A dealer in packaging machines supplies and services warehouses that send out a few dozen mixed pallets a day from changing places. Fixed turntables mean carrying every load to the machine. The dealer needs a mobile pallet wrapping robot: a battery vehicle that one person walks to a standing load, and that then drives round it by itself and wraps it in stretch film. Loads differ in size and may be light, so the robot must find its own way round without shifting them. People walk nearby. It must stop when it touches someone ahead, and when a descending part meets a foot. Floors are dry, level and indoors. The dealer's technicians must be able to change batteries and wearing parts on site with hand tools.

The maker is a sheet-metal and welding shop. This volume pays for no press tools or injection moulds, and assembly is by hand.

| Need | Target or limit |
|---|---|
| Volume | 300 a year |
| Loads | from 800 x 600 mm, up to 1,900 mm high |
| Film's lower edge | at most 80 mm above the floor |
| Film roll (given) | 500 mm wide, 76 mm core, 20 kg |
| Film stretch before laying | at least 200% |
| Sideways push on the load | at most 100 N |
| Speed along a straight side | at least 50 m/min |
| Lane beside a straight side | at most 1,700 mm |
| Height; parked length | at most 2,500; 1,800 mm |
| Mass with a full roll | at most 400 kg |
| Supply | 24 V, drives rated together at most 1,000 W |
| Duty | 8 h a day, charged overnight by a 230 V cord with an IEC C13 connector |
| Touching a person ahead | at most 300 N, stopped before any rigid part reaches them |
| Floor sills | 10 mm |

---

**What the loads ask**

A full roll holds about 19 kg of film. At 0.92 kg/dm³ and 500 high, on a 94 mm core, it is about 250 across. I take the film carriage with its trolley as 65 kg, so the lift raises 85 kg, or 834 N. This mass climbs high on a narrow vehicle, so balance and braking govern the chassis as much as strength does.

**Finding the way round**

| Choice | Option | Verdict |
|---|---|---|
| Guidance | Distance sensors and a steering motor | Needs a motor within the 50 W that the other drives leave, and sensors that see dark and shiny loads alike |
| | Sprung feeler wheel on the steering | Chosen: no power, and the spring limits the push |
| Carriage | Between body and load | It is 274 deep at the roll, and the body passes tight corners by only about 70 |
| | Behind the drive axle | Chosen: its right edge is 168 from the centreline, well inside the body |
| Lift | Strap on a drum | 1,540 of 2 mm strap grows a 50 drum to 80, so speed and height count drift by 60% |
| | Closed roller chain | Chosen: 215.9 mm for every turn |

The robot drives clockwise with the load on its right. The feeler is 409 ahead of the kingpin and 724 beside it. A spring of 6 mm wire (3.1 N/mm) is stretched by 147 when running straight. It pulls 457 N on a 67.5 arm, which gives 30.8 N m, or 30.8/0.409 = 75 N on the load. The spring never reaches dead centre within the 60° lock, so it still gives 14 N m at the rubber buffer. The tightest corner should need about 40°, a turning radius of 650/tan 40° = 775.

The feeler wheel is 400 across, so that it climbs boards that stand out of the load. Its arm is 50 x 30 x 3 tube, bowed round the side box.

**Keeping the front wheels down**

Two 32 kg batteries stand 299 ahead of the drive axle, against the carriage behind it. With the carriage at the top, I estimate the centre of mass 141 ahead of the axle and 760 high. The front then lifts at 9.81 x 141/760 = 1.8 m/s². The traction controller ramps at 0.5, and a skid 12 above the floor catches the rest.

The transaxle turns 250 mm wheels at 3,000/45 = 67 rpm, or 52 m/min. Its 29 N m a wheel gives 464 N. Rolling (67 N), film pull (up to 100 N) and acceleration (170 N) ask 337 N.

The sills set this gearing. A start with both drive wheels against a square edge 10 high asks 341 x 9.81 x 0.847 x 0.049 = 139 N m, as their torque takes load off the front wheels. At 31:1 and 60 A the peak would be 90. At 45:1 and the controller's 70 A it is 90 x 45/31 x 70/60 = 152.

**Stopping inside the bumper**

A rubber band on a 1.2 mm spring steel hoop covers a switching strip. From the hoop to the tiller's cheeks there is (762 + 379.8) − (650 + 207 + 16) = 269. The brake bites after 35 ms:

- Carriage down, 52 m/min: 30 + 101 = 131.
- Carriage up, 52 m/min: 30 + 126 = 156.
- Corners, held to 45 m/min: about 120, where the steered tiller hinge comes within about 200 of the hoop.

This leaves about 110 on the straight and 80 in corners. At the 76 m/min of a 31:1 gearing the straight would leave only 9 with the carriage down, and be 44 short with it up. On a slippery floor the speed is turned down at the travel knob.

**Mast and lift**

The mast is one folded 3 mm sheet, 250 x 130, open to the rear. Two trolley arms pass through 11.5 mm slots beside a stainless strip. Four acetal sliders run along the mast's sides. Picked shims take up the scatter of the folding.

The lift motor gives 1,750/80 = 21.9 rpm, or 79 mm/s, and is rated at 1,650 N, twice the weight it raises; the rest is for friction in the sliders. A steel comb takes five rollers of the 08B chain, which breaks at 18 kN. Two draw bolts tension the chain through a plugged hole in the strip.

**Stretching the film**

Two rubber-covered rollers, 75 across and 520 long, are geared 84:24, so the film leaves 3.5 times as long. An idler gear makes both turn the same way. The motor turns the fast roller at 600 x 48/84 = 343 rpm, or 81 m/min of film, above the travel speed. The rated 6 N m is 160 N at the rubber. As the slow roller feeds power back, this holds 160/(1 − 1/3.5) = 224 N between the rollers, friction aside.

Four idlers sit in the door, so shutting it threads the film. A sprung dancer sets the motor's speed. The roll's weight wedges its core on a tapered hub, which turns against sprung felt.

The carriage's base ends in a round of radius 137 about the roll, so that its switching edge, 12 further in, lies under the rim of a full one. If the base stopped 512 from the centreline, the roll would overhang the edge by about 100 and could come down on a foot.

**Pieces, materials and processes**

At 300 a year the shapes must come mostly from laser, press brake and lathe, with cheap moulds for the two covers only.

| Pieces | Material | Process and what it asks |
|---|---|---|
| Chassis, mast, trolley, carriage frame | S235, 3 to 15 mm | Laser, fold, weld; few bends, holes clear of them |
| Light covers, control box without its front panel | DC01, 1 to 2 mm | Laser, fold |
| Kingpin, front axle, roller shafts | S355 | Turned; roller journals ground after welding |
| Steering lever, chain comb | S355 | Laser |
| Tiller, grip, feeler arm | S235 tube | Bent; large radii |
| Studs, most spacers, spindle | 11SMnPb30 | Turned |
| Gears | C45 | Hobbed, hardened, bore ground |
| Bearing cups, idlers | 6061-T6 | Turned; cup holes milled in one set-up |
| Roll hub and cone | PA6 | Turned |
| Shell | ABS, 3.2 mm | Vacuum formed; 2° draft |
| Hood | HDPE, 4 mm | Rotationally moulded; 2 to 6° draft, finger recesses moulded in |

Transaxle, gearmotors, wheels, chain, sprockets, bearings, batteries, drives and switches are bought.

**Cables that move and cables that don't**

Fixed cables climb the mast in a closed duct. The carriage's two cables hang in an energy chain of radius 50 and pass the slot inside a trolley arm. Mast and carriage each have a keyed connector. The charging inlet faces the rear beside the carriage, so the cord goes in with the hood shut.

**Building and servicing it**

1. Weld and coat the chassis; fit transaxle, steering and bumper.
2. Fit charger and electrical plate.
3. Build the mast lying flat, stand it on four M10 bolts and plug it in from below.
4. Fit control box, batteries, shell and hood.
5. Build the carriage on the bench, bolt it to the trolley, then fit its dancer, door and gear case.

The hood comes off after two latches, and with their leads and strap off the batteries, 32 kg each, lift straight out.

**Check against the brief**

| Target | Verdict |
|---|---|
| Volume, 300 a year | Met by the chosen processes; no press tools or injection moulds |
| Load height 1,900 | Met: film reaches 556 + 1,540 = 2,096 |
| Loads from 800 x 600 | To be tested; about 40° of steering expected, 60° available |
| Film edge 80 | To be tested: 56 at the roll, but stretched film narrows and its edge rises |
| Given roll | Met for 76 cores; a bore over 76.7 won't wedge |
| Stretch 200% | Met by the gears: 84/24 = 3.5 times as long, or 250%; whether 224 N draws the film so far is to be tested |
| Push 100 N | To be tested: 75 N along a side before steering friction; corners have yet to be worked out |
| Speed 50 m/min | To be tested: 52 at any height, perhaps less on low batteries; corners are slower |
| Lane 1,700 | Met: 924 + 615 = 1,539 to the end of the base; the bumper swings about 95 wider in the tightest corner |
| Height 2,500 | Met: 2,230, with the carriage at the top |
| Parked length 1,800 | Met: 1,600, bumper to the base under the roll, with the steering on its buffer; 1,700 with it straight, as the feeler then leads |
| Mass 400 kg | Met: 341 kg |
| 24 V, 1,000 W | Met: 450 + 250 + 250 = 950 W of rated motor power |
| 8 h a day | To be tested: 24 x 103 = 2,470 Wh, of which gel batteries should give only 80%, allows 247 W on average; the day's draw has to be worked out |
| Overnight charge | To be tested: 103 Ah at 10 A takes over 10 h. Met for the cord: the C14 inlet takes a C13 connector |
| Person ahead | To be tested at the bumper, under 250 N expected; missed at the feeler and its arm, and at the roll and its base |
| Descent onto a foot | Missed at the base's rim, further in to be tested, with the lift creeping for its last 150: the switching edge reaches 137 - 12 = 125 from the roll's axis, and a full roll 124. The base's rigid rim stands 12 outside the edge, and 36 to 64 at the corner by the door's pin, so a toe that reaches in less than that won't trip it: the edge must move out to the rim, and has to be tried there too |
| Sills 10 mm | To be tested, from a standstill and with a run-up: both drive wheels on a square edge ask 139 N m, against a peak of 152. That is only 9% over, and the fall catch will add weight, so a start against the edge has to be tried. The skid clears by 2 |
| Service on site with hand tools | Met for the batteries: two latches, two strap bolts and the leads, then a lift for two people; for wearing parts to be tested |

These weak spots must go:

- The feeler and the outer half of its arm run outside the bumper, and on the left the roll and its base stand up to 220 outside it, so they can touch a person without tripping it. Except at the tiller's creep, where the operator walks ahead, a safety scanner must stop the robot before any of them reaches anyone; its field has to be worked out so that the load doesn't trip it.
- The lift has no fall catch and relies on the chain's strength, over twenty times the weight it raises. The trolley needs a catch that grips the mast if the chain breaks or goes slack; whether the 3 mm sheet bears it has to be worked out.
- The switching edge lies 12 to 64 inside the base's rim, which can come down on a toe without tripping it. The edge must move out to the rim.

**Feeler, roll and lift can still hurt someone**

The model that follows has neither scanner nor fall catch. Both hold up its release, and so does the switching edge.

design.py (build123d, millimetres) builds the pieces and their assembly, and ends with product, the parts list, where each made piece names the folder of its shop programs. Its other words: bodies: what moves as one, the first standing still; joins: how the copies of a body hold; joints: a tree, each at 0 in the pose drawn; stops: copies that meet at the end of a range; couples: gears, screws, belts and cables; rolls: how it runs on the floor; springs: their two ends; cables: drawn only; order: each copy with the way it comes from, and how far; show: about six seconds of the product at work; along: threaded on before the wire is fixed; bends: pressed aside as the other moves; yearly: how many are made in a year; spec: the ratings, loads, sizes and flows of such a product; drives: what moves each axis; tools: tool points with their payload. Part 1 of 5:

FILE: design.py
"""Mobile pallet wrapping robot . x = 0 at the drive axle, the bumper toward -x, the film roll on the left (-y)."""
import functools
import math

from build123d import *


# ---- Chassis
PLATE = 10
WEB = 8
FLOOR_Z = 38
DECK_Z = 235
FLOOR_TOP, DECK_TOP = FLOOR_Z + PLATE, DECK_Z + PLATE
BOX_FRONT, BOX_REAR, BOX_HALF = -565, -132, 380
BOX_REAR_T, BOX_LIP = 4, 22  # a side box's rear wall is folded round the corner, and the cover ends where the bend begins
BOX_CORNER = 2 * BOX_REAR_T
CHASSIS_REAR, TAIL_HALF = 114, 305
SPINE_Y = 182  # inner face of the walls beside the batteries
SPINE_OUT = SPINE_Y + WEB
WELL_FRONT, WELL_REAR = -475, -130  # battery well
TUBE_FRONT, TUBE_W, TUBE_Z, TUBE_H, TUBE_WALL, TUBE_R, TUBE_HALF = -607, 140, 213, 40, 5, 8, 384
TUBE_REAR, TUBE_TOP = TUBE_FRONT + TUBE_W, TUBE_Z + TUBE_H
COVER_T, COVER_Z = 2, 33
COVER_SCREW_X = (-450, -155)
COVER_SCREW_Z = (FLOOR_Z + PLATE / 2, DECK_Z + PLATE / 2)
REAR_T, SKID_Z, SKID_HALF = 4, 12, 120  # the skid catches the robot if it rocks back with its carriage raised
REAR_BOLTS = [(side * 245, z) for side in (-1, 1) for z in (90, 205)]
HANGER_Z, PAD_Y, PAD_PITCH = 150, 235, 90  # transaxle mounts
DECK_HOLE, DECK_HOLE_D, WAY_D = (-200, 270), 60, 44  # cable way into the right side box
BOX_Z = (FLOOR_TOP + DECK_Z) / 2
BOX_WAYS = [(240, BOX_Z + side * 56.5) for side in (1, -1)]  # y, z of the cable ways in the side box's rear wall
SPINE_WAYS = ((45, 198), (-90, 88))  # x, z

# ---- Wheels
WHEEL_D, WHEEL_W, WHEEL_RIM, WHEEL_Y = 250, 50, 188, 350
AXLE_Z = WHEEL_D / 2
HUB_IN, HUB_OUT = 318, 376
FRONT_D, FRONT_RIM, FRONT_Y = 160, 120, 105
FRONT_Z = FRONT_D / 2
FEELER_D, FEELER_RIM, FEELER_Z = 400, 370, 125  # so large, it climbs a board that stands 20 proud of the load
SLEEVE_L = 60

# ---- Shell and hood
SKIN = 3.2
SHELL_Z, SHELL_HALF, SHELL_NOSE, SHELL_REAR, SHELL_DRAFT = 255, 390, -745, 124, 2
SHELL_BOW, SHELL_FRONT_R, SHELL_REAR_R, SHELL_SHOULDER = 900, 150, 62, 45
CROWN_Z, CROWN_R, CROWN_X = 565, 800, -350
SEAT_Z, SEAT_CORNER = 485, 3
OPENING = (-435, -60, 272, 40)  # front, rear, half width, corner of the way to the batteries
BAY = (-468, 182, 12)  # front, half width and corner of its bay, through which the batteries lift straight out
HOOD_HALF, HOOD_NOSE, HOOD_REAR, HOOD_BOW, HOOD_DRAFT = 327, -486, 110, 1400, 6
HOOD_WALL, HOOD_CORNER, HOOD_SHOULDER, HOOD_NOSE_R, HOOD_RIB_HALF = 4, 75, 38, 8, 340
HOOD_FOOT = 30  # the rotational moulding is closed so far below the rim, and is routed open
NOTCH_FRONT, NOTCH_HALF, NOTCH_R = -24, 128, 10  # the hood's cut-out for the mast
# The crown's cross arcs: x, the height in the middle, and the height at HOOD_RIB_HALF to each side.
HOOD_RIBS = ((-540, 499, 375), (-455, 573, 465), (-370, 631, 538), (-285, 673, 592), (-200, 698, 625), (-115, 703, 636), (-30, 686, 623), (55, 655, 594), (140, 608, 548))
HOOD_PEAK_X, HOOD_TOP, _ = max(HOOD_RIBS, key=lambda rib: rib[1])
GRIP_X, GRIP_Z, GRIP_W, GRIP_H, GRIP_R = -39, 555, 82, 68, 24
GRIP_DEEP, GRIP_SLOPE, GRIP_FLOOR_R, GRIP_BLEND = 13, 32, 10, 6
SHELL_SCREW_Z, SHELL_SCREW_X, SHELL_SCREW_Y = 278, (-445, -92), 260
LATCH_Y, LATCH_REACH, LATCH_PITCH, LATCH_PLATE_T = 228, 26, 12, 4
LATCH_PIVOT, LATCH_HOOK, LATCH_BAR, LATCH_OPEN = (124, 472), 30, 5, 90
HOOD_LIFT = 260  # lifted so far, the hood is clear of the shell and is taken forward off the mast

# ---- Steering: sizes in its own frame, x forward from the kingpin and y to the left
KINGPIN_X = -650
STEER_POSE, STEER_LOCK = 35, 60  # a lap takes 40 at most; the lock keeps the raised tiller off the shell
NOSE_T, NOSE_HALF = 15, 280
NOSE_TOP = TUBE_TOP + NOSE_T
HOUSING_Z, HOUSING_TOP, HOUSING_D, HOUSING_PCD = 205, NOSE_TOP + 12, 66, 88
KINGPIN_D, KINGPIN_Z = 35, 58
YOKE_Z = 163
LEVER_Z, LEVER_T, LEVER_W, LEVER_L, LEVER_ARM, LEVER_SQUARE = HOUSING_TOP + 10, 12, 30, 85, 70, 19
SPRING_REACH, SPRING_BEARING, SPRING_Z = 375, -57, 346  # its anchor, from the kingpin
SPRING_DEAD = 95  # the lever would point at the anchor only so far to the right, well past the lock: the spring turns the feeler in over the whole range
LEVER_TURN = SPRING_DEAD + SPRING_BEARING
STOP_RADIUS, STOP_D, STOP_L = 80, 20, 48
CUSHION_D, CUSHION_L, CUSHION_STEER, LUG_T = 40, 30, 54, 12  # the rubber buffer on the feeler's side takes the last 6 degrees
CORNER_STEER = 30  # the lever half covers the turn sensor here; each peak of the steering, 32 to 40, is a corner of the load
STOP_ANGLE = STEER_LOCK + math.degrees(math.asin((LEVER_W + STOP_D) / 2 / STOP_RADIUS))
STEER_SPRING = dict(wire=6, outer=56, active_coils=34, free_length=220)  # 31 N m running straight (75 N on the feeler), 20 in the sharpest corner, 14 at the buffer
ARM_W, ARM_H, ARM_WALL, ARM_CORNER, ARM_START, ARM_HEADING = 50, 30, 3, 6, (25, -62), -31  # feeler arm
# The feeler runs 409 ahead of the kingpin and 724 beside it: a push within 29 degrees of sideways steers the robot away, and it finds a load from 105 off.
ARM_FIRST, ARM_R, ARM_BEND, ARM_LAST, ARM_END = 300, 200, 54, 380, 25
ARM_Z = YOKE_Z + PLATE + ARM_H / 2
ARM_BOLTS, SLEEVE_D = (25, 125), 20
HINGE_X, HINGE_Z = 207, 120  # so far out, the raised tiller clears the shell at full lock
YOKE_FRONT = HINGE_X - 44
TILLER_W, TILLER_DEEP, TILLER_WALL = 50, 25, 2
TILLER_LEAN, TILLER_FOOT, TILLER_R, TILLER_BEND, TILLER_NECK = 17, 304, 1000, 20, 50
TILLER_BACK, TILLER_FORWARD = 15, 45
RAISED_ALONG, RAISED_BACK = 78, 10  # a sensor in the left cheek sees the tiller only within 2 degrees of its rear stop, where all of it is over 260 behind the bumper's face
BLOCK, BLOCK_TAIL = 30, 55  # the tail meets the forward stop, so that nothing stands ahead of the hinge in the bumper's way
CHEEK_Y, CHEEK_T = TILLER_W / 2 + 2, 6
HEAD_W, HEAD_DEEP, HEAD_H, HEAD_WALL, HEAD_R, HEAD_SINK = 90, 50, 100, 2, 5, 12
BUTTON_PITCH = 36
LOOP_D, LOOP_WALL, LOOP_W, LOOP_H, LOOP_Z = 20, 2, 320, 136, 52

# ---- Bumper
# A switching strip between band and spring trips at 30 N anywhere on the hoop, which then gives 268 with under 250 N.
# The brake bites 35 ms later. From 52 m/min the robot stops in 131 with the carriage down, and in 156 with it at the top.
BUMPER_Z, BUMPER_H, BUMPER_X, BUMPER_R, BUMPER_TOE, BUMPER_LEG = 92, 114, -762, 394, 5, 160
BAND_T, STRIP_T, LIP_T, LIP_H, RIB_H = 8, 1.2, 4, 20, 28
TAPE_T, TAPE_H, FREE_LEG = 5, 110, 100
BAND_SCREW_H, BAND_SCREW_STEP, NUT_ROOM = 12, 30, 12  # the band is screwed to the spring behind its lip, every so many degrees and at both ends
BRACKET_T, BRACKET_H, CLAMP_L, CLAMP_PITCH = 5, 76, 56, (26, 50)
BRACKET_Y, BUMPER_WAY = 325, (270, 117)

# ---- Mast
MAST_FRONT, MAST_REAR, MAST_HALF, MAST_T, MAST_TOP, MAST_LIP = -12, 118, 125, 3, 2224, 78
MAST_X = (MAST_FRONT + MAST_REAR) / 2
MAST_Z = DECK_TOP + WEB
MAST_BOLTS = [(x, side * 156) for x in (-34, 92) for side in (-1, 1)]
SLOT_STRIP_HALF, SLOT_STRIP_T, THIN = 66.5, 3, 1.5  # the slots beside the strip are too narrow for a finger
CAP_SIDE_X, CAP_REAR_Y, CAP_SCREW_Z, CAP_H, CAP_T = (15, 91), (-100, -40, 40, 100), 2205, 31, 4
LIP_HOLES = [(CAP_REAR_Y[0], z) for z in (1155, 1255)]
STRIP_FOOT_Z = MAST_Z + 19
CHAIN_PITCH, CHAIN_ROLLER, CHAIN_LINKS, SPROCKET_TEETH, CHAIN_X = 12.7, 8.5, 304, 17, 30  # 08B
LINK_H, LINK_INSIDE, LINK_OUTSIDE, LINK_PIN, LINK_PIN_D = 11.8, 7.75, 14.4, 17, 4.45  # ISO 606 08B-1: the plates' height, the widths between and over them, the pins
SPROCKET_R = CHAIN_PITCH / 2 / math.sin(math.pi / SPROCKET_TEETH)
SPROCKET_TIP = 37
CHAIN_FEED = SPROCKET_TEETH * CHAIN_PITCH / 360  # mm of lift for each degree of the sprocket
DRIVE_Z = 2150
IDLER_Z = DRIVE_Z - (CHAIN_LINKS - SPROCKET_TEETH) / 2 * CHAIN_PITCH
UPRIGHT_X, TAKE_UP, TENSION_BAR, DRAW_Y = 44, 25, 20, 17  # the chain's tensioner
DRAW_BOLTS = [(UPRIGHT_X + WEB + TENSION_BAR / 2, side * DRAW_Y) for side in (-1, 1)]
SERVICE_Z, SERVICE_D = 333, 76  # a spanner reaches the tensioner through the strip
GEARBOX_BOLTS, GEARBOX_SPIGOT = [(a * 30, b * 30) for a in (-1, 1) for b in (-1, 1)], 70  # worm box size 050: M8 on a circle of 85
BUFFER_H, BUFFER_Y = 30, 98
TROLLEY_Z, TROLLEY_TOP = MAST_Z + BUFFER_H, 650
LIFT = MAST_TOP - CAP_T - BUFFER_H - TROLLEY_TOP
ARM_Y, CROSS_X, CROSS_Z, ANCHOR_Z, ANCHOR_PITCH = 68, 60, (380, 510), 470, 28
ANCHOR_FRONT, ANCHOR_Y, ANCHOR_H = -9, (-28, 17), 70  # x and y from the middle of the chain's right strand
GROOVE_FLOOR, GROOVE_HALF = LINK_PIN / 2 + 1, LINK_H / 2 + 0.4  # clear of the chain's pins and plates
COMB_T, COMB_ROLLERS, COMB_HOLES = 6, 5, [(-18, k * 24) for k in (-1, 0, 1)]
SLIDER_PLAY, SLIDER_END_PLAY, SHIM_T, SLIDER_H, SLIDER_PITCH, SLIDER_SEAT = 0.5, 1, 1.5, 50, 44, 24.5
SLIDER_L = MAST_REAR - MAST_FRONT - 2 * MAST_T - 2 * SLIDER_END_PLAY
SLIDER_T = MAST_HALF - MAST_T - SLIDER_PLAY - ARM_Y - WEB - SHIM_T
SLIDER_Z = (TROLLEY_Z + SLIDER_H / 2, TROLLEY_TOP - SLIDER_H / 2)
SOCKET_X, SOCKET_PITCH, SOCKET_BODY = 6, 72, (58, 16)  # the mast's connector lies in its foot
LOW_SENSOR, LOW_PITCH = (71, -50), 38  # the trolley's left arm comes down past its face 8 above the buffers
# The energy chain hangs in a loop ahead of the lift chain, from half height to the trolley
CARRIER_X, CARRIER_R, CARRIER_H, CARRIER_Z, CARRIER_END, CARRIER_PITCH, LUG_SHEET = 4, 50, 15, (1225, 455), 40, 16, 6
LOOP_LANES = (ARM_Y - CARRIER_H / 2 - 2 * CARRIER_R, ARM_Y - CARRIER_H / 2)
DUCT_Y = LOOP_LANES[0] - CARRIER_H / 2
LANE_X, THIN_LANE_X, LIFT_LANE, PANEL_LANE, CLIP_Y, CLIP_Z = 1, 9.5, -68, -58.5, -64, (1600, 1760)
FLEX_D, ARM_WAY_Z = 6.5, 530  # the two moving cables pass the mast's slot inside the arm
# The duct is closed beside the energy chain
GUARD_T, GUARD_X, GUARD_Y, GUARD_Z, GUARD_WALL_Z = 1, 13, -74, (420, CARRIER_Z[0] - 2), (280, CARRIER_Z[0] + CARRIER_END + 5)
CABLE_COVER_Y, CABLE_COVER_Z, COVER_POSTS, COVER_POST_D = 45.5, (GUARD_WALL_Z[1] + 2, 2085), [(5, z) for z in (1300, 1535, 1990)], 7.1
LIMIT_LANE, LIMIT_CLIP_X, LIMIT_CLIP_Z = -54, (35, 70), 2140  # the limit switch's lead passes over the chain under the cap
LIMIT_X, LIMIT_Z, LIMIT_PITCH = 97, 2120, 24
CAM_Z, LIMIT_LIFT = 566, 6  # the trolley's arm meets the switch's leaf so far below the buffers
COWL_FRONT, COWL_KNEE, COWL_Z, COWL_TOP, COWL_LAP = -120, -79, 1862, 2222, 10
COWL_BEVELS = (1924, 2197)
COWL_SCREWS = ((1, 1969), (1, 2170))
VENT_X, VENT_Z, VENT_PITCH, VENT_LENGTHS = -67, 2041, 14.5, (20, 35, 41, 41, 35, 20)

# ---- Control box
PANEL_W, PANEL_H, PANEL_T, PANEL_TURN = 160, 380, 2, 37
PANEL_CENTRE = (-100, -36, 1398)
BOX_T = 2
PANEL_SCREW = (66, 178)
PANEL_COLUMN = 32
LAMP_V, DISPLAY_V, KNOB_V, START_V, PAUSE_V = 155, 92, -2, -76, -156
GAUGE_U, GAUGE_PITCH = 24, 50
DISPLAY_STUDS, STUD_L = [(a * 56, b * 33) for a in (-1, 1) for b in (-1, 1)], 6  # M3, on the back of its bezel
BEACON = (-52, -8)
BOX_SCREWS = [(y, z) for y in (-62, 12) for z in (1235, 1562)]
BOX_WAY = (-30, 1365)
BOARD_W, BOARD_H, BOARD_T, BOARD_Y, BOARD_Z, STANDOFF = 100, 110, 1.6, -22, 1465, 10
BOARD_HOLES = [(a * 45, b * 50) for a in (-1, 1) for b in (-1, 1)]
BOARD_PLUGS = {"lamp": (-30, 44), "beacon": (-14, 44), "gauge": (2, 44), "display": (22, 44), "left knob": (-40, 0), "right knob": (40, 0),
               "harness": (8, -32), "start": (-32, -46), "pause": (-20, -46), "limit": (32, -46), "stop": (0, -46), "reset": (19, -46), "key": (-38, 30), "mast": (41, -24)}
KEY_SWITCH = (-55, 1282)  # x, z on the box's right side

# ---- Film carriage
BASE_Z, BASE_T, TOP_Z = 28, 6, 598
BASE_TOP, TOP_TOP = BASE_Z + BASE_T, TOP_Z + WEB
BASE_FRONT, BASE_REAR, BASE_RIGHT, BASE_R = 172, 416, 168, 137  # round about the roll, so that the switching edge lies under the rim of a full one, 250 across
CASE_FRONT, CASE_REAR, CASE_LEFT, CASE_RIGHT, CASE_Z, CASE_TOP = 174, 417, -300, 165, 595, 690
CASE_SCREW_Y = (-284, 149)
COLUMN_X, COLUMN_REAR, COLUMN_LEFT, COLUMN_RIGHT, COLUMN_T = 178, 265, -260, 158, 3
MOUNT_BOLTS = [(side * 108, z) for side in (-1, 1) for z in (320, 530)]
MOUNT_Z = (295, 560)
COLUMN_SCREW_X, COLUMN_SCREW_Z = 190, (60, 575)
COLUMN_WAY, TOP_WAYS, EDGE_LEAD, EDGE_WAY_D = (110, 580), ((222, 112), (202, -243)), (202, -249), 10
ROLLER_X, ROLLER_D, ROLLER_TUBE, ROLLER_WALL, ROLLER_Z, ROLLER_L, ROLLER_SHAFT = 325, 75, 63, 1.5, BASE_TOP + 17, 520, 25
SLOW, FAST = (ROLLER_X, -172), (ROLLER_X, -28)
CUP_D, CUP_H, CUP_PCD = 74, 15, 58  # bearing cups
CUP_DOWEL, CUP_SLOT_PLAY, CUP_SLOT_FLOAT = 6, 0.03, 0.5  # ISO 2338; the second dowel stands in a slot: its play across, and its room each way along
MODULE, BACKLASH, GEAR_W = 1.5, 0.12, 15
BIG, SMALL, MOTOR_TEETH, IDLE_TEETH = 84, 24, 48, 76  # 84 / 24 stretches the film by 250%
LOW_GEAR_Z, HIGH_GEAR_Z = 626, 648
GEAR_SEAT, MOTOR_SHAFT, MOTOR_BEARING, MOTOR_SQUARE, MOTOR_SPIGOT, STUD_PILOT = 16, 15, 165, 66.5, 34, 14
# The dancer's swing gives up 100 of film, at 16 to 100 N.
DANCER, DANCER_ARM, DANCER_ANGLE, DANCER_SWING, DANCER_D, DANCER_W = (392, 116), 62, 246, 55, 36, 22
CAM_R, CAM_THROW, CAM_HALF = 72, 6, 36
DANCER_POST, DANCER_SPRING_Z = (402, -62), 655
DANCER_SPRING = dict(wire=2, outer=20, active_coils=26, free_length=70)
DOOR_PIVOT, DOOR_OPEN = (392, 143), 110
DOOR_PIN, DOOR_PIN_L, PIN_HEAD, PIN_HEAD_H = 10, 29, 14, 2.5
PIN_GROOVE_Z, PIN_GROOVE_D, PIN_GROOVE_W = 25.3, 8, 1.1  # for a DIN 6799 clip
DOOR_LINE = ((300, -259), (352, -259), (414, -110), (414, 161), (383, 161))  # middle of the sheet
DOOR_Z, DOOR_TOP, DOOR_PLATE_T = BASE_TOP + 4, 594, 3
DOOR_PLATE_Z = (BASE_TOP + 14, 581)
IDLERS, IDLER_D, STUB_COLLAR = ((268, -210), (240, -81), (282, 70), (342, 143)), 22, 3  # the film wraps the slow roller by 167 degrees and the fast one by 138
IDLER_L = DOOR_PLATE_Z[1] - DOOR_PLATE_Z[0] - DOOR_PLATE_T - 2 * STUB_COLLAR
BOLT_ALONG, BOLT_Z, BOLT_THROW, BOLT_STAND = 30, (BASE_TOP + 41, 559), 12, 7
BOLT_HOLES = [(a * 10, b * 26) for a in (-1, 1) for b in (-1, 1)]
DIAL = (46, 630)
ROLL, ROLL_D, ROLL_H, ROLL_Z, CORE_BORE, CORE_D = (303, -478), 190, 500, 56, 76, 94  # 3 inch film core; the rollers reach 5 below the film and 15 above it
CONE_Z, CONE_H = 425, 45
HUB_TAPER, CORE_SEAT = 3, 4  # the roll's weight wedges the core so far onto the hub's self-locking taper, which then turns with it
DRAG_D, DRAG_T = 60, 3  # the felt, its disc and the hub's foot
DRAG_SPRING, DRAG_SPRING_L = dict(wire=2.5, outer=26, active_coils=6, free_length=70), 40  # 150 N on the felt, which holds the film back with 25 N
EDGE_INSET, EDGE_W, EDGE_H = 12, 12, 5  # flat switching strip under the base: it gives 2, and the lift, which creeps for its last 150, stops in 1
DOOR_SWITCH, MAGNET_H, PHOTOCELL, JUNCTION, JUNCTION_SIZE = (325, -246), 5, (240, 143), (204, -165), (88, 30, 24, 78)

# ---- Electrics in the chassis
BATTERY = (330, 172, 220)
BATTERY_X, BATTERY_Y = -299, 89
BATTERY_TOP = FLOOR_TOP + BATTERY[2]
STRAP_X, STRAP_Y = -330, 222
CHARGER, CHARGER_HOLES = (-270, 110), [(a * 108, b * 40) for a in (-1, 1) for b in (-1, 1)]  # x, z on the left spine
PLUG = (-100, 215)
PLUG_SCREWS = [(side * 10, 20) for side in (-1, 1)]
INLET = (245, 183)  # y, z: the charging inlet faces the rear from the right spine's flange, beside the carriage
INLET_FLANGE, INLET_T, INLET_DEEP, INLET_PITCH, INLET_PLAY = (50, 23), 3, 42, 40, 1  # IEC 60320 C14; its flange lies in a window of the rear plate
EARTH_HOLE = (90, 237)  # on the deck, above the inlet
TRAY_X, TRAY_Z, TRAY_REAR, TRAY_FRONT, TRAY_H, TRAY_T = -305, 141, -150, 245, 170, 6
TRAY_HOLES = [(-140, -75), (-140, 75), (140, 76), (235, -75)]
# Units on the electrical plate: place, then length, width, height and the pitch of the two screws.
TRACTION = ((-50, -34), (150, 90, 44, 138))
LIFT_DRIVE, FILM_DRIVE = ((-85, 50), (88, 58, 34, 78)), ((12, 50), (88, 58, 34, 78))
CONTACTOR = ((97, 50), (62, 50, 62, 52))
FUSE = ((85, -50), (88, 26, 28, 76))
TERMINALS = ((136, -6), (206, 44, 45, 194))
SAFETY_RELAY = ((188, 44), (104, 45, 100, 94))

# ---- Standard parts; every screw goes in with medium thread locker
PITCH = {3: 0.5, 4: 0.7, 5: 0.8, 6: 1, 8: 1.25, 10: 1.5, 12: 1.75}
CLEAR = {3: 3.4, 4: 4.5, 5: 5.5, 6: 6.6, 8: 9, 10: 11, 12: 13}
KEY_SIZE = {3: 2, 4: 2.5, 5: 3, 6: 4, 8: 5, 10: 6}
HEADS = {"ISO4762": {4: (7, 4), 5: (8.5, 5), 6: (10, 6), 8: (13, 8), 10: (16, 10)},
         "ISO7380": {3: (5.7, 1.65), 4: (7.6, 2.2), 5: (9.5, 2.75), 6: (10.5, 3.3), 8: (14, 4.4), 10: (17.5, 5.5)},
         "ISO4017": {6: (10, 4), 8: (13, 5.3), 10: (16, 6.4), 12: (18, 7.5)}}
CLINCH = {3: (4.2, 6.3, 1.5), 4: (5.4, 7.9, 2), 6: (8.7, 11, 4)}  # hole, body, height
WASHERS = {5: (5.3, 10, 1), 8: (8.4, 16, 1.6), 10: (10.5, 20, 2), 12: (13, 24, 2.5)}
HEAVY_WASHER = (8.4, 21, 4)
SINK_D = 11.2  # ISO 10642 M5
PRESS = 0.006  # bearing seats are so much tight: K6 in a housing, k5 on a shaft
GRIND = 0.3  # left in a gear's bore until it is hard
CORE_STOCK, RUBBER_STOCK = 0.25, 0.5  # left a side on a roller's journals until it is welded, and on its rubber until it is cured
CENTRE_D = 4  # 60 degree centre hole
BEARINGS = {"688": (8, 16, 5), "6004": (20, 42, 12), "6201": (12, 32, 10), "6205": (25, 52, 15)}

UP, DOWN, FRONT, REAR, LEFT, RIGHT = (0, 0, 1), (0, 0, -1), (-1, 0, 0), (1, 0, 0), (0, -1, 0), (0, 1, 0)
ON_FLOOR = (Align.CENTER, Align.CENTER, Align.MIN)
SIDES = (-1, 1)


def sin(degrees):
    return math.sin(math.radians(degrees))


def cos(degrees):
    return math.cos(math.radians(degrees))


def tan(degrees):
    return math.tan(math.radians(degrees))


def polar(centre, radius, angle):
    return centre[0] + radius * cos(angle), centre[1] + radius * sin(angle)


def bearing_of(a, b):
    """The direction from a to b in the plan, in degrees."""
    return math.degrees(math.atan2(b[1] - a[1], b[0] - a[0]))


def facing(way, *place):
    """A place whose z points that way; its x lies along the robot where it can."""
    way = Vector(way)
    return Plane(Vector(*place), x_dir=(0, 1, 0) if abs(way.X) > 0.9 else Vector(1, 0, 0) - way * way.X, z_dir=way).location


def spot(place, *local):
    """Where a point of a placed piece lies."""
    return tuple((place * Pos(*local)).position)


def way_of(place, way=UP):
    return tuple((place * Pos(*way)).position - place.position)


# ---- Places that follow from the sizes
KINGPIN = (KINGPIN_X, 0)
STEER = Pos(*KINGPIN) * Rot(0, 0, 180 - STEER_POSE)
ARM_CENTRE = polar(polar(ARM_START, ARM_FIRST, ARM_HEADING), ARM_R, ARM_HEADING - 90)
FEELER = polar(polar(ARM_CENTRE, ARM_R, ARM_HEADING - ARM_BEND + 90), ARM_LAST - ARM_END, ARM_HEADING - ARM_BEND)
TILLER = STEER * Pos(HINGE_X, 0, HINGE_Z) * Rot(0, TILLER_LEAN, 0)
HEAD = TILLER * Pos(-TILLER_R, 0, BLOCK / 2 + TILLER_FOOT) * Rot(0, -TILLER_BEND, 0) * Pos(TILLER_R, 0, TILLER_NECK - HEAD_SINK)
LOOP_TILT = 9.1  # the grip's lower bar lies on the tiller's front
LOOP = HEAD * Pos(0, 0, LOOP_Z) * Rot(0, -LOOP_TILT, 0)
TILLER_STOPS = [polar(polar((HINGE_X, HINGE_Z), along, 90 - lean), half + 5, 180 - lean)
                for along, half, lean in ((50, TILLER_DEEP / 2, TILLER_LEAN - TILLER_BACK), (10 - BLOCK_TAIL, BLOCK / 2, TILLER_LEAN + TILLER_FORWARD))]
RAISED = polar(polar((HINGE_X, HINGE_Z), RAISED_ALONG, 90 - TILLER_LEAN + TILLER_BACK), RAISED_BACK, 180 - TILLER_LEAN + TILLER_BACK)
TILLER_SENSOR = STEER * facing(LEFT, RAISED[0], CHEEK_Y, RAISED[1])
LEVER_POST = polar(KINGPIN, LEVER_ARM, LEVER_TURN - STEER_POSE)
SPRING_ANCHOR = polar(KINGPIN, SPRING_REACH, SPRING_BEARING)
STEERING_STOP = polar(KINGPIN, STOP_RADIUS, LEVER_TURN + STOP_ANGLE)
CUSHION = Pos(*KINGPIN, LEVER_Z + LEVER_T / 2) * Rot(0, 0, LEVER_TURN - CUSHION_STEER) * Pos(STOP_RADIUS, -LEVER_W / 2 - CUSHION_L) * Rot(0, 0, 180) * Rot(90, 0, 0)
SENSOR_ANGLE = LEVER_TURN - CORNER_STEER - math.degrees(math.asin(LEVER_W / 2 / LEVER_L))
TURN_SENSOR = Pos(*polar(KINGPIN, LEVER_L, SENSOR_ANGLE), NOSE_TOP) * Rot(0, 0, SENSOR_ANGLE + 90)
PANEL = Plane(PANEL_CENTRE, x_dir=(sin(PANEL_TURN), -cos(PANEL_TURN), 0), z_dir=(-cos(PANEL_TURN), -sin(PANEL_TURN), 0)).location
CONSOLE_Z, CONSOLE_TOP = PANEL_CENTRE[2] - PANEL_H / 2, PANEL_CENTRE[2] + PANEL_H / 2
BOARD = Plane((MAST_FRONT - STANDOFF, BOARD_Y, BOARD_Z), x_dir=LEFT, z_dir=FRONT).location
TRAY = Plane((TRAY_X, SPINE_OUT, TRAY_Z), x_dir=FRONT, z_dir=RIGHT).location
MOTOR = polar(FAST, MODULE * (BIG + MOTOR_TEETH) / 2, MOTOR_BEARING)
TO_SLOW, TO_FAST, ROLLER_PITCH = MODULE * (BIG + IDLE_TEETH) / 2, MODULE * (SMALL + IDLE_TEETH) / 2, FAST[1] - SLOW[1]
IDLE = polar(SLOW, TO_SLOW, 90 + math.degrees(math.acos((TO_SLOW**2 + ROLLER_PITCH**2 - TO_FAST**2) / (2 * TO_SLOW * ROLLER_PITCH))))
DANCER_TIP = polar(DANCER, DANCER_ARM, DANCER_ANGLE)
DANCER_STOPS = [polar(polar(DANCER, 45, angle), 3, angle + turn) for angle, turn in ((DANCER_ANGLE + CAM_HALF, 90), (DANCER_ANGLE - DANCER_SWING - CAM_HALF, -90))]
DANCER_SENSOR = Pos(*DANCER, TOP_TOP) * Rot(0, 0, DANCER_ANGLE - DANCER_SWING / 2 - 90) * Pos(0, CAM_R + CAM_THROW + 10)
DANCER_Z = (BASE_TOP + 2, TOP_Z - 2 - WEB, TOP_TOP + 2)  # its two arms and its lever
DANCER_L = DANCER_Z[1] - DANCER_Z[0] - WEB - 2 * STUB_COLLAR
DOOR_SLANT = bearing_of(DOOR_LINE[1], DOOR_LINE[2])
BOLT_SEAT = polar(polar(DOOR_LINE[1], BOLT_ALONG, DOOR_SLANT), THIN / 2, DOOR_SLANT - 90)
BOLT_HOLE = polar(BOLT_SEAT, BOLT_STAND, DOOR_SLANT - 90)
DOOR_BOLTS = [Plane((*BOLT_SEAT, z), x_dir=(up * cos(DOOR_SLANT), up * sin(DOOR_SLANT), 0), z_dir=(sin(DOOR_SLANT), -cos(DOOR_SLANT), 0)).location for z, up in zip(BOLT_Z, SIDES)]
CUP_SCREWS = [polar((0, 0), CUP_PCD / 2, angle) for angle in (60, 180, 300)]
CUP_THREADS = [polar((0, 0), CUP_PCD / 2, angle) for angle in (0, 120, 240)]
CUP_DOWELS = [(0, side * CUP_PCD / 2) for side in SIDES]
MOTOR_SCREWS = [(MOTOR[0] + a * MOTOR_SQUARE / 2, MOTOR[1] + b * MOTOR_SQUARE / 2) for a in SIDES for b in SIDES]
# Each shell post stands on the deck with its x outward.
SHELL_POSTS = [Pos(x, side * BOX_HALF, DECK_TOP) * Rot(0, 0, side * 90) for side in SIDES for x in SHELL_SCREW_X] + [Pos(CHASSIS_REAR, side * SHELL_SCREW_Y, DECK_TOP) for side in SIDES]
POST_SCREW = Pos(SHELL_HALF - BOX_HALF - (SHELL_SCREW_Z - SHELL_Z) * tan(SHELL_DRAFT), 0, SHELL_SCREW_Z - DECK_TOP) * Rot(0, 90 - SHELL_DRAFT, 0)
LATCH_LOW = Pos(SHELL_REAR - (SEAT_Z - LATCH_REACH - SHELL_Z) * tan(SHELL_DRAFT), 0, SEAT_Z - LATCH_REACH) * Rot(0, 90 - SHELL_DRAFT, 0)
LATCH_HIGH = Pos(HOOD_REAR - LATCH_REACH * tan(HOOD_DRAFT), 0, SEAT_Z + LATCH_REACH) * Rot(0, 90 - HOOD_DRAFT, 0)
LOW_LATCHES, HIGH_LATCHES = ([Pos(0, side * LATCH_Y) * place for side in SIDES] for place in (LATCH_LOW, LATCH_HIGH))
LATCH_HOLES = [Pos(0, side * LATCH_PITCH / 2) for side in SIDES]
# The inside of the bumper strip's right leg: x runs along it from the end of the bow.
STRIP_R = BUMPER_R - BAND_T - TAPE_T - STRIP_T
BUMPER_LEG_AT = Pos(*polar((BUMPER_X, 0), STRIP_R, 90 - BUMPER_TOE), BUMPER_Z) * Rot(0, 0, -BUMPER_TOE)
CLAMP_AT = BUMPER_LEG_AT * facing(LEFT, BUMPER_LEG - CLAMP_L / 2 - 2, 0, 0)
CLAMP_HOLES = [Pos(a * CLAMP_PITCH[0] / 2, b * CLAMP_PITCH[1] / 2) for a in SIDES for b in SIDES]
BRACKET_BOLTS = [(BRACKET_Y, BUMPER_Z + side * CLAMP_PITCH[1] / 2) for side in SIDES]
TAPE_LEAD = BUMPER_LEG_AT * facing(LEFT, FREE_LEG - 15, 0, BUMPER_WAY[1] - BUMPER_Z)
BAND_SCREW_DROP = BUMPER_H / 2 - BAND_SCREW_H
TO_LEFT = Pos(0, 0, BUMPER_Z) * Rot(180, 0, 0) * Pos(0, 0, -BUMPER_Z)
# The band's screws, on the strip's inner face with z outward: round the bow, and through the two clamps.
BOW_SCREWS = [Pos(BUMPER_X, 0, BUMPER_Z - BAND_SCREW_DROP) * Rot(0, 0, angle) * facing(REAR, STRIP_R, 0, 0) for angle in range(90, 271, BAND_SCREW_STEP)]
BAND_SCREWS = BOW_SCREWS + [Pos(0, 0, -BAND_SCREW_DROP) * turn * CLAMP_AT * Rot(180, 0, 0) for turn in (TO_LEFT, Pos())]
BAND_OUT = BUMPER_R - STRIP_R
# The mast's and the carriage's connector: z points away from the plug, and x runs along the row of contacts.
SOCKETS = [Pos(SOCKET_X, 0, MAST_Z) * Rot(0, 0, 90), facing(REAR, COLUMN_X + COLUMN_T, *COLUMN_WAY)]
SOCKET_HOLES = [Pos(side * SOCKET_PITCH / 2, 0) for side in SIDES]
CARRIER_ENDS = [facing(way, CARRIER_X, y, z + CARRIER_END / 2) for way, y, z in zip((RIGHT, LEFT), (DUCT_Y, ARM_Y), CARRIER_Z)]
CARRIER_HOLES = [Pos(0, side * CARRIER_PITCH / 2) for side in SIDES]
LOW_HOLES = [Pos(side * LOW_PITCH / 2, 0) for side in SIDES]
INLET_AT = facing(REAR, CHASSIS_REAR, *INLET)
INLET_HOLES = [Pos(side * INLET_PITCH / 2, 0) for side in SIDES]


def meshed(phase, centre, teeth, other, other_teeth):
    """The turn at which a second gear meshes with one that has a tooth at phase."""
    line = bearing_of(centre, other)
    return (line + 180 - 180 / other_teeth + (line - phase) * teeth / other_teeth) % (360 / other_teeth)


MOTOR_PHASE = meshed(0, FAST, BIG, MOTOR, MOTOR_TEETH)
IDLE_PHASE = meshed(0, FAST, SMALL, IDLE, IDLE_TEETH)
SLOW_PHASE = meshed(IDLE_PHASE, IDLE, IDLE_TEETH, SLOW, BIG)


# ---- Features that many pieces share
def holes(places, d):
    """Round holes in the sketch that is open."""
    with Locations(*places):
        Circle(d / 2, mode=Mode.SUBTRACT)


def panel(x0, x1, y0, y1, radius=0, mode=Mode.ADD):
    """A rectangle between its edges, in the sketch that is open."""
    with Locations(((x0 + x1) / 2, (y0 + y1) / 2)):
        RectangleRounded(abs(x1 - x0), abs(y1 - y0), radius, mode=mode) if radius else Rectangle(abs(x1 - x0), abs(y1 - y0), mode=mode)


def block(x0, x1, y0, y1, z0, z1, mode=Mode.ADD):
    """A box between its faces, in the part that is open."""
    with Locations(((x0 + x1) / 2, (y0 + y1) / 2, (z0 + z1) / 2)):
        Box(abs(x1 - x0), abs(y1 - y0), abs(z1 - z0), mode=mode)


def rounds(places, d, length, mode=Mode.ADD):
    """Cylinders that stand on their places, in the part that is open."""
    with Locations(*places):
        Cylinder(d / 2, length, align=ON_FLOOR, mode=mode)


def drilled(places, d, depth):
    """Holes that start just above their places and run against their z."""
    rounds([place * Pos(0, 0, -depth) for place in places], d, depth + 1, Mode.SUBTRACT)


def turned(*profile):
    """A solid of revolution about z, from (diameter, z) corners."""
    with BuildPart() as piece:
        with BuildSketch(Plane.XZ):
            Polygon(*[(d / 2, z) for d, z in profile], align=None)
        revolve(axis=Axis.Z)
    return piece.part


def tapped(places, d, depth):
    """Blind threads that run against the z of their places: thread, drilled run-out and drill point."""
    core, floor = d - PITCH[d], -depth - 3 * PITCH[d]
    hole = turned((0, 1), (0, floor - core / 2 / tan(59)), (core, floor), (core, -depth), (d, -depth), (d, 1))
    with Locations(*places):
        add(hole, mode=Mode.SUBTRACT)


def folded(corners, t, radius):
    """The section of a sheet whose middle runs through the corners, bent to that inside radius."""
    with BuildSketch() as section:
        with BuildLine():
            FilletPolyline(*corners, radius=radius + t / 2)
        trace(line_width=t)
    return section.sketch


def ring(bore, d, height):
    with BuildPart() as piece:
        Cylinder(d / 2, height, align=ON_FLOOR)
        Hole(bore / 2)
    return piece.part


def spacer(bore, d, height):
    """A turned ring with its outer edges broken."""
    return turned((bore, 0), (d - 1, 0), (d, 0.5), (d, height - 0.5), (d - 1, height), (bore, height))


def keyseat(shaft, width, z0, z1):
    """A DIN 6885 keyseat on the +x side of a shaft along z."""
    with BuildSketch(Plane.YZ.offset(shaft / 2 - 0.6 * width)) as seat:
        with Locations((0, (z0 + z1) / 2)):
            SlotOverall(z1 - z0, width, rotation=90)
    extrude(seat.sketch, width, mode=Mode.SUBTRACT)


def keyway_reach(bore, width):
    return bore / 2 + 0.4 * width + 0.3


def keyway(bore, width, z0, z1):
    """A DIN 6885 keyway on the +x side of a hub."""
    block(0, keyway_reach(bore, width), -width / 2, width / 2, z0, z1, Mode.SUBTRACT)


def creases(part, above, least=20):
    """The edges above a height at which two faces meet at more than so many degrees."""
    beside = {}
    for face in part.faces():
        for edge in face.edges():
            beside.setdefault(edge, []).append(face)
    sharp = [edge for edge, faces in beside.items() if len(faces) == 2 and (edge @ 0.5).Z > above + 1]
    return [edge for edge in sharp if beside[edge][0].normal_at(edge @ 0.5).get_angle(beside[edge][1].normal_at(edge @ 0.5)) > least]


# ---- Standard parts
@functools.cache
def screw(name):
    """A screw by its standard name, such as ISO4762 M6x16."""
    kind, size = name.split(" M")
    d, length = map(int, size.split("x"))
    across, high = HEADS[kind][d]
    with BuildPart() as piece:
        add(turned((0, -length), (0.8 * d, -length), (d, 0.1 * d - length), (d, 0), (0, 0)))
        if kind == "ISO4017":
            with BuildSketch():
                RegularPolygon(across / 2, 6, major_radius=False)
            extrude(amount=high)
        else:
            with BuildSketch(Plane.XZ):
                with BuildLine():
                    if kind == "ISO7380":
                        Polyline((0.24 * across, high), (0, high), (0, 0), (across / 2, 0), (across / 2, 0.15 * high))
                        ThreePointArc((across / 2, 0.15 * high), (0.39 * across, 0.66 * high), (0.24 * across, high))
                    else:
                        Polyline((0, high), (0, 0), (across / 2, 0), (across / 2, 0.9 * high), (0.45 * across, high), close=True)
                make_face()
            revolve(axis=Axis.Z)
            with BuildSketch(Plane.XY.offset(high)):
                RegularPolygon(KEY_SIZE[d] / 2, 6, major_radius=False)
            extrude(amount=-0.55 * high, mode=Mode.SUBTRACT)
    return piece.part


def countersunk(d, length):
    with BuildPart() as piece:
        add(turned((0, -length), (0.8 * d, -length), (d, 0.1 * d - length), (d, -0.62 * d), (2.24 * d, 0), (0, 0)))
        with BuildSketch():
            RegularPolygon(KEY_SIZE[d] / 2, 6, major_radius=False)
        extrude(amount=-0.4 * d, mode=Mode.SUBTRACT)
    return piece.part


def nut(d, across, height, collar=0):
    with BuildPart() as piece:
        with BuildSketch():
            RegularPolygon(across / 2, 6, major_radius=False)
        extrude(amount=height)
        if collar:
            rounds([(0, 0, height)], 0.92 * across, collar)
        Hole(d / 2)
    return piece.part


def clinch_nut(d):
    hole, body, height = CLINCH[d]
    return turned((d, -0.9), (hole, -0.9), (hole, 0), (body, 0), (body, height), (d, height))


def dowel(d, length):
    return turned((0, 0), (0.8 * d, 0), (d, 0.1 * d), (d, length - 0.1 * d), (0.8 * d, length), (0, length))


def inner_ring(size):
    bore, d, width = BEARINGS[size]
    return ring(bore, bore + 0.32 * (d - bore), width)


def outer_ring(size):
    bore, d, width = BEARINGS[size]
    return ring(bore + 0.32 * (d - bore) + 0.6, d, width)


def key(shaft, width, length):
    """A DIN 6885 A key, lying where it sits on the +x side of its shaft, from z = 0."""
    with BuildPart() as piece:
        with BuildSketch(Plane.YZ.offset(shaft / 2 - 0.6 * width)):
            with Locations((0, length / 2)):
                SlotOverall(length, width, rotation=90)
        extrude(amount=width)
    return piece.part


def flanged_bush(bore, d, length, flange, flange_t):
    return turned((bore, -length), (d - 1, -length), (d, 1 - length), (d, 0), (flange, 0), (flange, flange_t), (bore, flange_t))


def coil(spring, length):
    return ring(spring["outer"] - 2 * spring["wire"], spring["outer"], length)


def between(a, b, z, clear_a, clear_b):
    """Place and length of a spring that pulls between two posts."""
    line = bearing_of(a, b)
    return facing((cos(line), sin(line), 0), *polar(a, clear_a, line), z), round(math.dist(a, b) - clear_a - clear_b, 1)


STEER_SPRING_AT, STEER_SPRING_L = between(LEVER_POST, SPRING_ANCHOR, SPRING_Z, 9.1, 11.1)
DANCER_SPRING_AT, DANCER_SPRING_L = between(DANCER_TIP, DANCER_POST, DANCER_SPRING_Z, 6.1, 6.1)

# ---- Chassis
def make_floor():
    with BuildPart() as piece:
        with BuildSketch() as plan:
            panel(BOX_FRONT, BOX_REAR, -BOX_HALF, BOX_HALF)
            fillet(plan.vertices().group_by(Axis.X)[-1], BOX_CORNER)
            panel(BOX_REAR, WELL_REAR + 6, -SPINE_OUT, SPINE_OUT)
            panel(BOX_FRONT - 20, WELL_FRONT - 6, -SPINE_Y + 6, SPINE_Y - 6, 10, Mode.SUBTRACT)  # room for the front wheels
            with Locations(*[(BATTERY_X, side * BATTERY_Y) for side in SIDES]):
                RectangleRounded(270, 120, 20, mode=Mode.SUBTRACT)  # air for the batteries
            with Locations((TRAY_X, 270)):
                with GridLocations(36, 0, 7, 1):
                    SlotOverall(110, PLATE, rotation=90, mode=Mode.SUBTRACT)  # air for the drives
        extrude(amount=PLATE)
        tapped([facing((0, side, 0), x, side * BOX_HALF, PLATE / 2) for side in SIDES for x in COVER_SCREW_X], 5, 12)
    return piece.part


def make_deck():
    with BuildPart() as piece:
        with BuildSketch():
            panel(TUBE_REAR, -75, -BOX_HALF, BOX_HALF)
            panel(-75, CHASSIS_REAR, -TAIL_HALF, TAIL_HALF)
            panel(TUBE_REAR - 20, WELL_REAR, -SPINE_Y + 4, SPINE_Y - 4, 5, Mode.SUBTRACT)
            for side in SIDES:  # air for the side boxes, and less weight in the tail
                panel(-370, -245, side * 262, side * 352, 15, Mode.SUBTRACT)
                panel(-55, 75, side * 205, side * 285, 15, Mode.SUBTRACT)
            panel(-118, -62, -172, 172, 15, Mode.SUBTRACT)  # the brake's release lever stands up through it
            holes([DECK_HOLE], DECK_HOLE_D)
            holes(DRAW_BOLTS, 12.5)
            panel(SOCKET_X - 18, SOCKET_X + 18, -44, 44, 6, Mode.SUBTRACT)  # the mast's plug
            holes(MAST_BOLTS, 10)
            holes([(STRAP_X, side * STRAP_Y) for side in SIDES], 8)
            holes([(PLUG[0] + x, PLUG[1] + y) for x, y in PLUG_SCREWS], 4)
            holes([EARTH_HOLE], 5)
        extrude(amount=PLATE)
        tapped([facing((0, side, 0), x, side * BOX_HALF, PLATE / 2) for side in SIDES for x in COVER_SCREW_X], 5, 12)
    return piece.part


def spine_wall(side):
    """A long wall beside the batteries, folded out at the rear to take the rear plate."""
    y, height = side * (SPINE_Y + WEB / 2), DECK_Z - FLOOR_TOP
    with BuildPart() as piece:
        extrude(folded([(BOX_FRONT, y), (CHASSIS_REAR - WEB / 2, y), (CHASSIS_REAR - WEB / 2, side * 285)], WEB, 10), height, dir=UP)
        with BuildSketch(Plane.XZ.offset(-y).shift_origin((0, y, -FLOOR_TOP))):
            panel(BOX_FRONT - 10, TUBE_REAR, TUBE_Z, DECK_TOP)
            panel(-26, 26, 0, HANGER_Z, 20)  # the axle comes in from below
            with Locations(*SPINE_WAYS):
                Circle(WAY_D / 2)
            with Locations(*([(TRAY_X - x, TRAY_Z + z) for x, z in TRAY_HOLES] if side > 0 else [(CHARGER[0] + x, CHARGER[1] + z) for x, z in CHARGER_HOLES])):
                Circle(5 / 2)
        extrude(amount=WEB, both=True, mode=Mode.SUBTRACT)
        drilled([facing(REAR, CHASSIS_REAR, y, z - FLOOR_TOP) for y, z in REAR_BOLTS if y * side > 0], 8, WEB)
    return piece.part


def make_left_spine():
    return spine_wall(-1)


def make_right_spine():
    """Its flange carries the charging inlet, so that the rear plate comes off without a lead on it"""
    seat = Pos(0, 0, -FLOOR_TOP) * INLET_AT
    with BuildPart() as piece:
        add(spine_wall(1))
        with BuildSketch(Plane(seat)):
            RectangleRounded(28, 21, 3)  # IEC 60320 C14 cut-out
        extrude(amount=-WEB, mode=Mode.SUBTRACT)
        drilled([seat * hole for hole in INLET_HOLES], 3, WEB)
    return piece.part


def make_well_wall():
    with BuildPart() as piece:
        Box(2 * SPINE_Y, TUBE_Z - FLOOR_TOP, WEB, align=(Align.CENTER, Align.MIN, Align.MIN))
    return piece.part


def make_box_front():
    """Drawn in the robot's y and z."""
    with BuildPart() as piece:
        with BuildSketch():
            panel(SPINE_OUT, BOX_HALF, FLOOR_TOP, TUBE_Z)
            holes(BRACKET_BOLTS, 8)
            holes([BUMPER_WAY], 24)
        extrude(amount=WEB)
    return piece.part


def make_box_rear():
    """The right one, in the robot's x and y; turned over, it is the left."""
    t = BOX_REAR_T
    x, y = BOX_REAR - t / 2, BOX_HALF - t / 2
    with BuildPart() as piece:
        extrude(folded([(x, SPINE_OUT), (x, y), (BOX_REAR - BOX_LIP, y)], t, t), DECK_Z - BOX_Z, both=True)
        drilled([facing(REAR, BOX_REAR, y, z - BOX_Z) for y, z in BOX_WAYS], WAY_D, t)
    return piece.part


def make_axle_hanger():
    with BuildPart() as piece:
        with BuildSketch() as plan:
            panel(-70, CHASSIS_REAR - WEB, SPINE_OUT, 280)
            chamfer(plan.vertices().group_by(Axis.X)[-1].sort_by(Axis.Y)[0], 12)
            holes([(side * PAD_PITCH / 2, PAD_Y) for side in SIDES], 10)
        extrude(amount=PLATE)
    return piece.part


def make_cross_tube():
    with BuildPart() as piece:
        with BuildSketch(Plane.XZ):
            RectangleRounded(TUBE_W, TUBE_H, TUBE_R)
            RectangleRounded(TUBE_W - 2 * TUBE_WALL, TUBE_H - 2 * TUBE_WALL, TUBE_R - TUBE_WALL, mode=Mode.SUBTRACT)
        extrude(amount=TUBE_HALF, both=True)
    return piece.part


def make_nose_plate():
    """Spreads the steering's load along the cross tube, and follows the shell's bow"""
    front, rear = KINGPIN_X - 62, TUBE_REAR - 15
    with BuildPart() as piece:
        with BuildSketch() as plan:
            Polygon((rear, -NOSE_HALF), (rear, NOSE_HALF), (front + 36, NOSE_HALF), (front, 130), (front, -130), (front + 36, -NOSE_HALF), align=None)
            fillet(plan.vertices(), 25)
            holes([KINGPIN], HOUSING_D + 0.4)
            holes([polar(KINGPIN, HOUSING_PCD / 2, 45 + 90 * k) for k in range(4)], 8)
            holes([STEERING_STOP], STOP_D + 0.4)
        extrude(amount=NOSE_T)
        tapped([Pos(0, 0, -TUBE_TOP) * TURN_SENSOR * Pos(side * 12, 0) for side in SIDES], 4, 8)
    return piece.part


def make_buffer_lug():
    """Stands on the nose plate."""
    with BuildPart() as piece:
        with BuildSketch() as plan:
            panel(-CUSHION_D / 2, CUSHION_D / 2, NOSE_TOP - LEVER_Z - LEVER_T / 2, CUSHION_D / 2)
            fillet(plan.vertices().group_by(Axis.Y)[-1], 15)
            holes([(0, 0)], 8)
        extrude(amount=-LUG_T)
    return piece.part


def steering_buffer():
    return turned((0, -10), (8, -10), (8, 0), (CUSHION_D, 0), (CUSHION_D, CUSHION_L - 2), (CUSHION_D - 4, CUSHION_L), (0, CUSHION_L))


def make_steering_stop():
    with BuildPart() as piece:
        Cylinder(STOP_D / 2, STOP_L, align=ON_FLOOR)
    return piece.part


def make_shell_post():
    """Stands on the deck's edge and reaches out to the shell's skirt"""
    foot = SHELL_Z + 1 - DECK_TOP
    skirt = SHELL_HALF - BOX_HALF - SKIN
    with BuildPart() as piece:
        with BuildSketch(Plane.XZ):
            Polygon((-32, 0), (-2, 0), (-2, foot), (skirt - tan(SHELL_DRAFT), foot), (skirt - 38 * tan(SHELL_DRAFT), foot + 37), (-20, foot + 37), align=None)
        extrude(amount=PLATE / 2, both=True)
        tapped([POST_SCREW * Pos(0, 0, -SKIN)], 5, 12)
    return piece.part


def make_side_cover():
    with BuildPart() as piece:
        with BuildSketch() as plan:
            panel(BOX_FRONT, BOX_REAR - BOX_CORNER, COVER_Z, TUBE_TOP)
            panel(BOX_FRONT - 10, TUBE_REAR + 1, TUBE_Z - 1, TUBE_TOP + 10, mode=Mode.SUBTRACT)
            fillet(plan.vertices(), 2)
            holes([(x, z) for x in COVER_SCREW_X for z in COVER_SCREW_Z], CLEAR[5])
        extrude(amount=COVER_T)
    return piece.part


def make_rear_plate():
    with BuildPart() as piece:
        with BuildSketch():
            panel(-TAIL_HALF, TAIL_HALF, FLOOR_TOP, DECK_TOP - 1, 6)
            panel(-SKID_HALF, SKID_HALF, SKID_Z, FLOOR_TOP + 20, 10)
            holes(REAR_BOLTS, CLEAR[8])
            with Locations(INLET):
                SlotOverall(*[size + 2 * INLET_PLAY for size in INLET_FLANGE], mode=Mode.SUBTRACT)  # window for the charging inlet
        extrude(amount=REAR_T)
    return piece.part


def make_battery_strap():
    t = 3
    low, high = t / 2, BATTERY_TOP - DECK_TOP + t / 2
    with BuildPart() as piece:
        extrude(Plane.YZ * folded([(-STRAP_Y - 18, low), (-SPINE_OUT, low), (-SPINE_OUT, high), (SPINE_OUT, high), (SPINE_OUT, low), (STRAP_Y + 18, low)], t, t), 20, both=True)
        drilled([Pos(0, side * STRAP_Y, t) for side in SIDES], CLEAR[8], t)
    return piece.part


def unit_screws(unit):
    (x, y), size = unit
    return [(x + side * size[3] / 2, y) for side in SIDES]


TRAY_UNITS = (TRACTION, LIFT_DRIVE, FILM_DRIVE, CONTACTOR, FUSE, TERMINALS, SAFETY_RELAY)


def make_electrical_plate():
    with BuildPart() as piece:
        with BuildSketch() as plan:
            panel(TRAY_REAR, TRAY_FRONT, -TRAY_H / 2, TRAY_H / 2)
            panel(TRAY_X - TUBE_REAR - 4, TRAY_FRONT + 10, TUBE_Z - TRAY_Z - 4, TRAY_H, mode=Mode.SUBTRACT)  # clears the cross tube
            fillet(plan.vertices(), 4)
            holes(TRAY_HOLES, CLEAR[5])
            holes([place for unit in TRAY_UNITS for place in unit_screws(unit)], 4)
        extrude(amount=TRAY_T)
    return piece.part


# ---- Shell and hood
def bowed_outline(nose, rear, half, bow, front_r=0, rear_r=0):
    """A plan with straight sides and a bowed front."""
    corner = nose + bow - math.sqrt(bow**2 - half**2)
    with BuildSketch() as plan:
        with BuildLine():
            Polyline((corner, -half), (rear, -half), (rear, half), (corner, half))
            ThreePointArc((corner, half), (nose, 0), (corner, -half))
        make_face()
        if rear_r:
            fillet(plan.vertices().group_by(Axis.X)[-1], rear_r)
            fillet(plan.vertices().group_by(Axis.X)[0], front_r)
    return plan.sketch


def mast_notch(inset, z):
    with BuildPart() as notch:
        with BuildSketch(Plane.XY.offset(z - 10)):
            panel(MAST_FRONT - 2 - inset, 290, -MAST_HALF - 2 - inset, MAST_HALF + 2 + inset, 9 + inset)
        extrude(amount=320, taper=-1.5)
    return notch.part


@functools.cache
def shell_body(inset):
    """The shell as a solid, so far inside its outer face: a drafted skirt under a barrel crown that ends in a dome."""
    with BuildPart() as body:
        skirt = bowed_outline(SHELL_NOSE + inset, SHELL_REAR - inset, SHELL_HALF - inset, SHELL_BOW - inset, SHELL_FRONT_R - inset, SHELL_REAR_R - inset)
        extrude(Pos(0, 0, SHELL_Z) * skirt, 320, taper=SHELL_DRAFT)
        crown = CROWN_R - inset
        with BuildSketch(Plane.XY.offset(CROWN_Z - CROWN_R)):
            with BuildLine():
                Polyline((CROWN_X, crown), (200, crown), (200, 0), (CROWN_X - crown, 0))
                CenterArc((CROWN_X, 0), crown, 90, 90)
            make_face()
        revolve(axis=Axis((0, 0, CROWN_Z - CROWN_R), REAR), revolution_arc=180, mode=Mode.INTERSECT)
        fillet(creases(body.part, SHELL_Z + 100), SHELL_SHOULDER - inset)
        with BuildPart(mode=Mode.SUBTRACT) as seat:  # the hood's seat
            extrude(Pos(0, 0, SEAT_Z - inset) * bowed_outline(HOOD_NOSE - 1 - inset, 300, 450, HOOD_BOW + 1 + inset), 120, taper=-2)
            fillet(seat.faces().sort_by(Axis.Z)[0].edges().filter_by(GeomType.CIRCLE), SEAT_CORNER + inset)
        fillet(creases(body.part, SHELL_Z + 100, 5), 7 - inset)
        add(mast_notch(inset, SHELL_Z), mode=Mode.SUBTRACT)
        fillet(creases(body.part, SHELL_Z), 10 - inset)
    return body.part


def hood_crown(inset):
    """All that lies under the hood's crown, so far inside its outer face."""
    half, floor = HOOD_RIB_HALF, SHELL_Z
    with BuildPart() as crown:
        for k, (x, middle, side) in enumerate(HOOD_RIBS):
            (x0, *before), (x1, *after) = HOOD_RIBS[max(k - 1, 0)], HOOD_RIBS[min(k + 1, len(HOOD_RIBS) - 1)]
            falls = (0, math.tan(2 * math.atan((middle - side) / half)))
            middle, side = (z - inset * math.hypot(1, (b - a) / (x1 - x0), fall) for z, a, b, fall in zip((middle, side), before, after, falls))
            with BuildSketch(Plane.YZ.offset(x)):
                with BuildLine():
                    ThreePointArc((-half, side), (0, middle), (half, side))
                    Polyline((half, side), (half, floor), (-half, floor), (-half, side))
                make_face()
        loft()
    return crown.part


def finger_scoop(grow):
    """The room for the fingers that is moulded into the hood's left side: deep under its lip, and running out below."""
    y = (GRIP_Z - SEAT_Z) * tan(HOOD_DRAFT) - HOOD_HALF + GRIP_DEEP + grow / cos(GRIP_SLOPE)
    floor = Plane((GRIP_X, y, GRIP_Z), x_dir=REAR, z_dir=(0, -cos(GRIP_SLOPE), sin(GRIP_SLOPE)))
    with BuildPart() as scoop:
        with BuildSketch(floor):
            RectangleRounded(GRIP_W + 2 * grow, GRIP_H + 2 * grow / cos(GRIP_SLOPE), GRIP_R + grow)
        extrude(amount=70, dir=LEFT)
        fillet(scoop.faces().filter_by(floor).sort_by(Axis.Y)[-1].edges(), GRIP_FLOOR_R + grow)
    return scoop.part


@functools.cache
def hood_body(inset):
    """The hood as it is moulded, so far inside its outer face: drafted sides under a crown that sweeps down to a point at each front corner."""
    low = 100
    lean = low * tan(HOOD_DRAFT) - inset
    with BuildPart() as body:
        with BuildSketch(Plane.XY.offset(SEAT_Z - low)) as plan:
            panel(SHELL_NOSE, HOOD_REAR + lean, -HOOD_HALF - lean, HOOD_HALF + lean)
            fillet(plan.vertices().group_by(Axis.X)[-1], HOOD_CORNER + lean)
        extrude(amount=350, taper=HOOD_DRAFT)
        add(hood_crown(inset), mode=Mode.INTERSECT)
        fillet(creases(body.part, SEAT_Z + 30), HOOD_SHOULDER - inset)
        extrude(Pos(0, 0, SEAT_Z - 60) * bowed_outline(HOOD_NOSE + inset + 1, 300, 450, HOOD_BOW - inset), 350, taper=2, mode=Mode.INTERSECT)
        fillet(creases(body.part, SEAT_Z - 40), HOOD_NOSE_R - inset)
        split(bisect_by=Plane.XY.offset(SEAT_Z - HOOD_FOOT + inset), keep=Keep.TOP)
        fillet(body.faces().filter_by(Plane.XY)[0].edges(), 6 - inset)
        add(finger_scoop(inset), mode=Mode.SUBTRACT)
        add(finger_scoop(inset).mirror(Plane.XZ), mode=Mode.SUBTRACT)  # for the other hand
        fillet(creases(body.part, SEAT_Z, 10), GRIP_BLEND - inset)
    return body.part
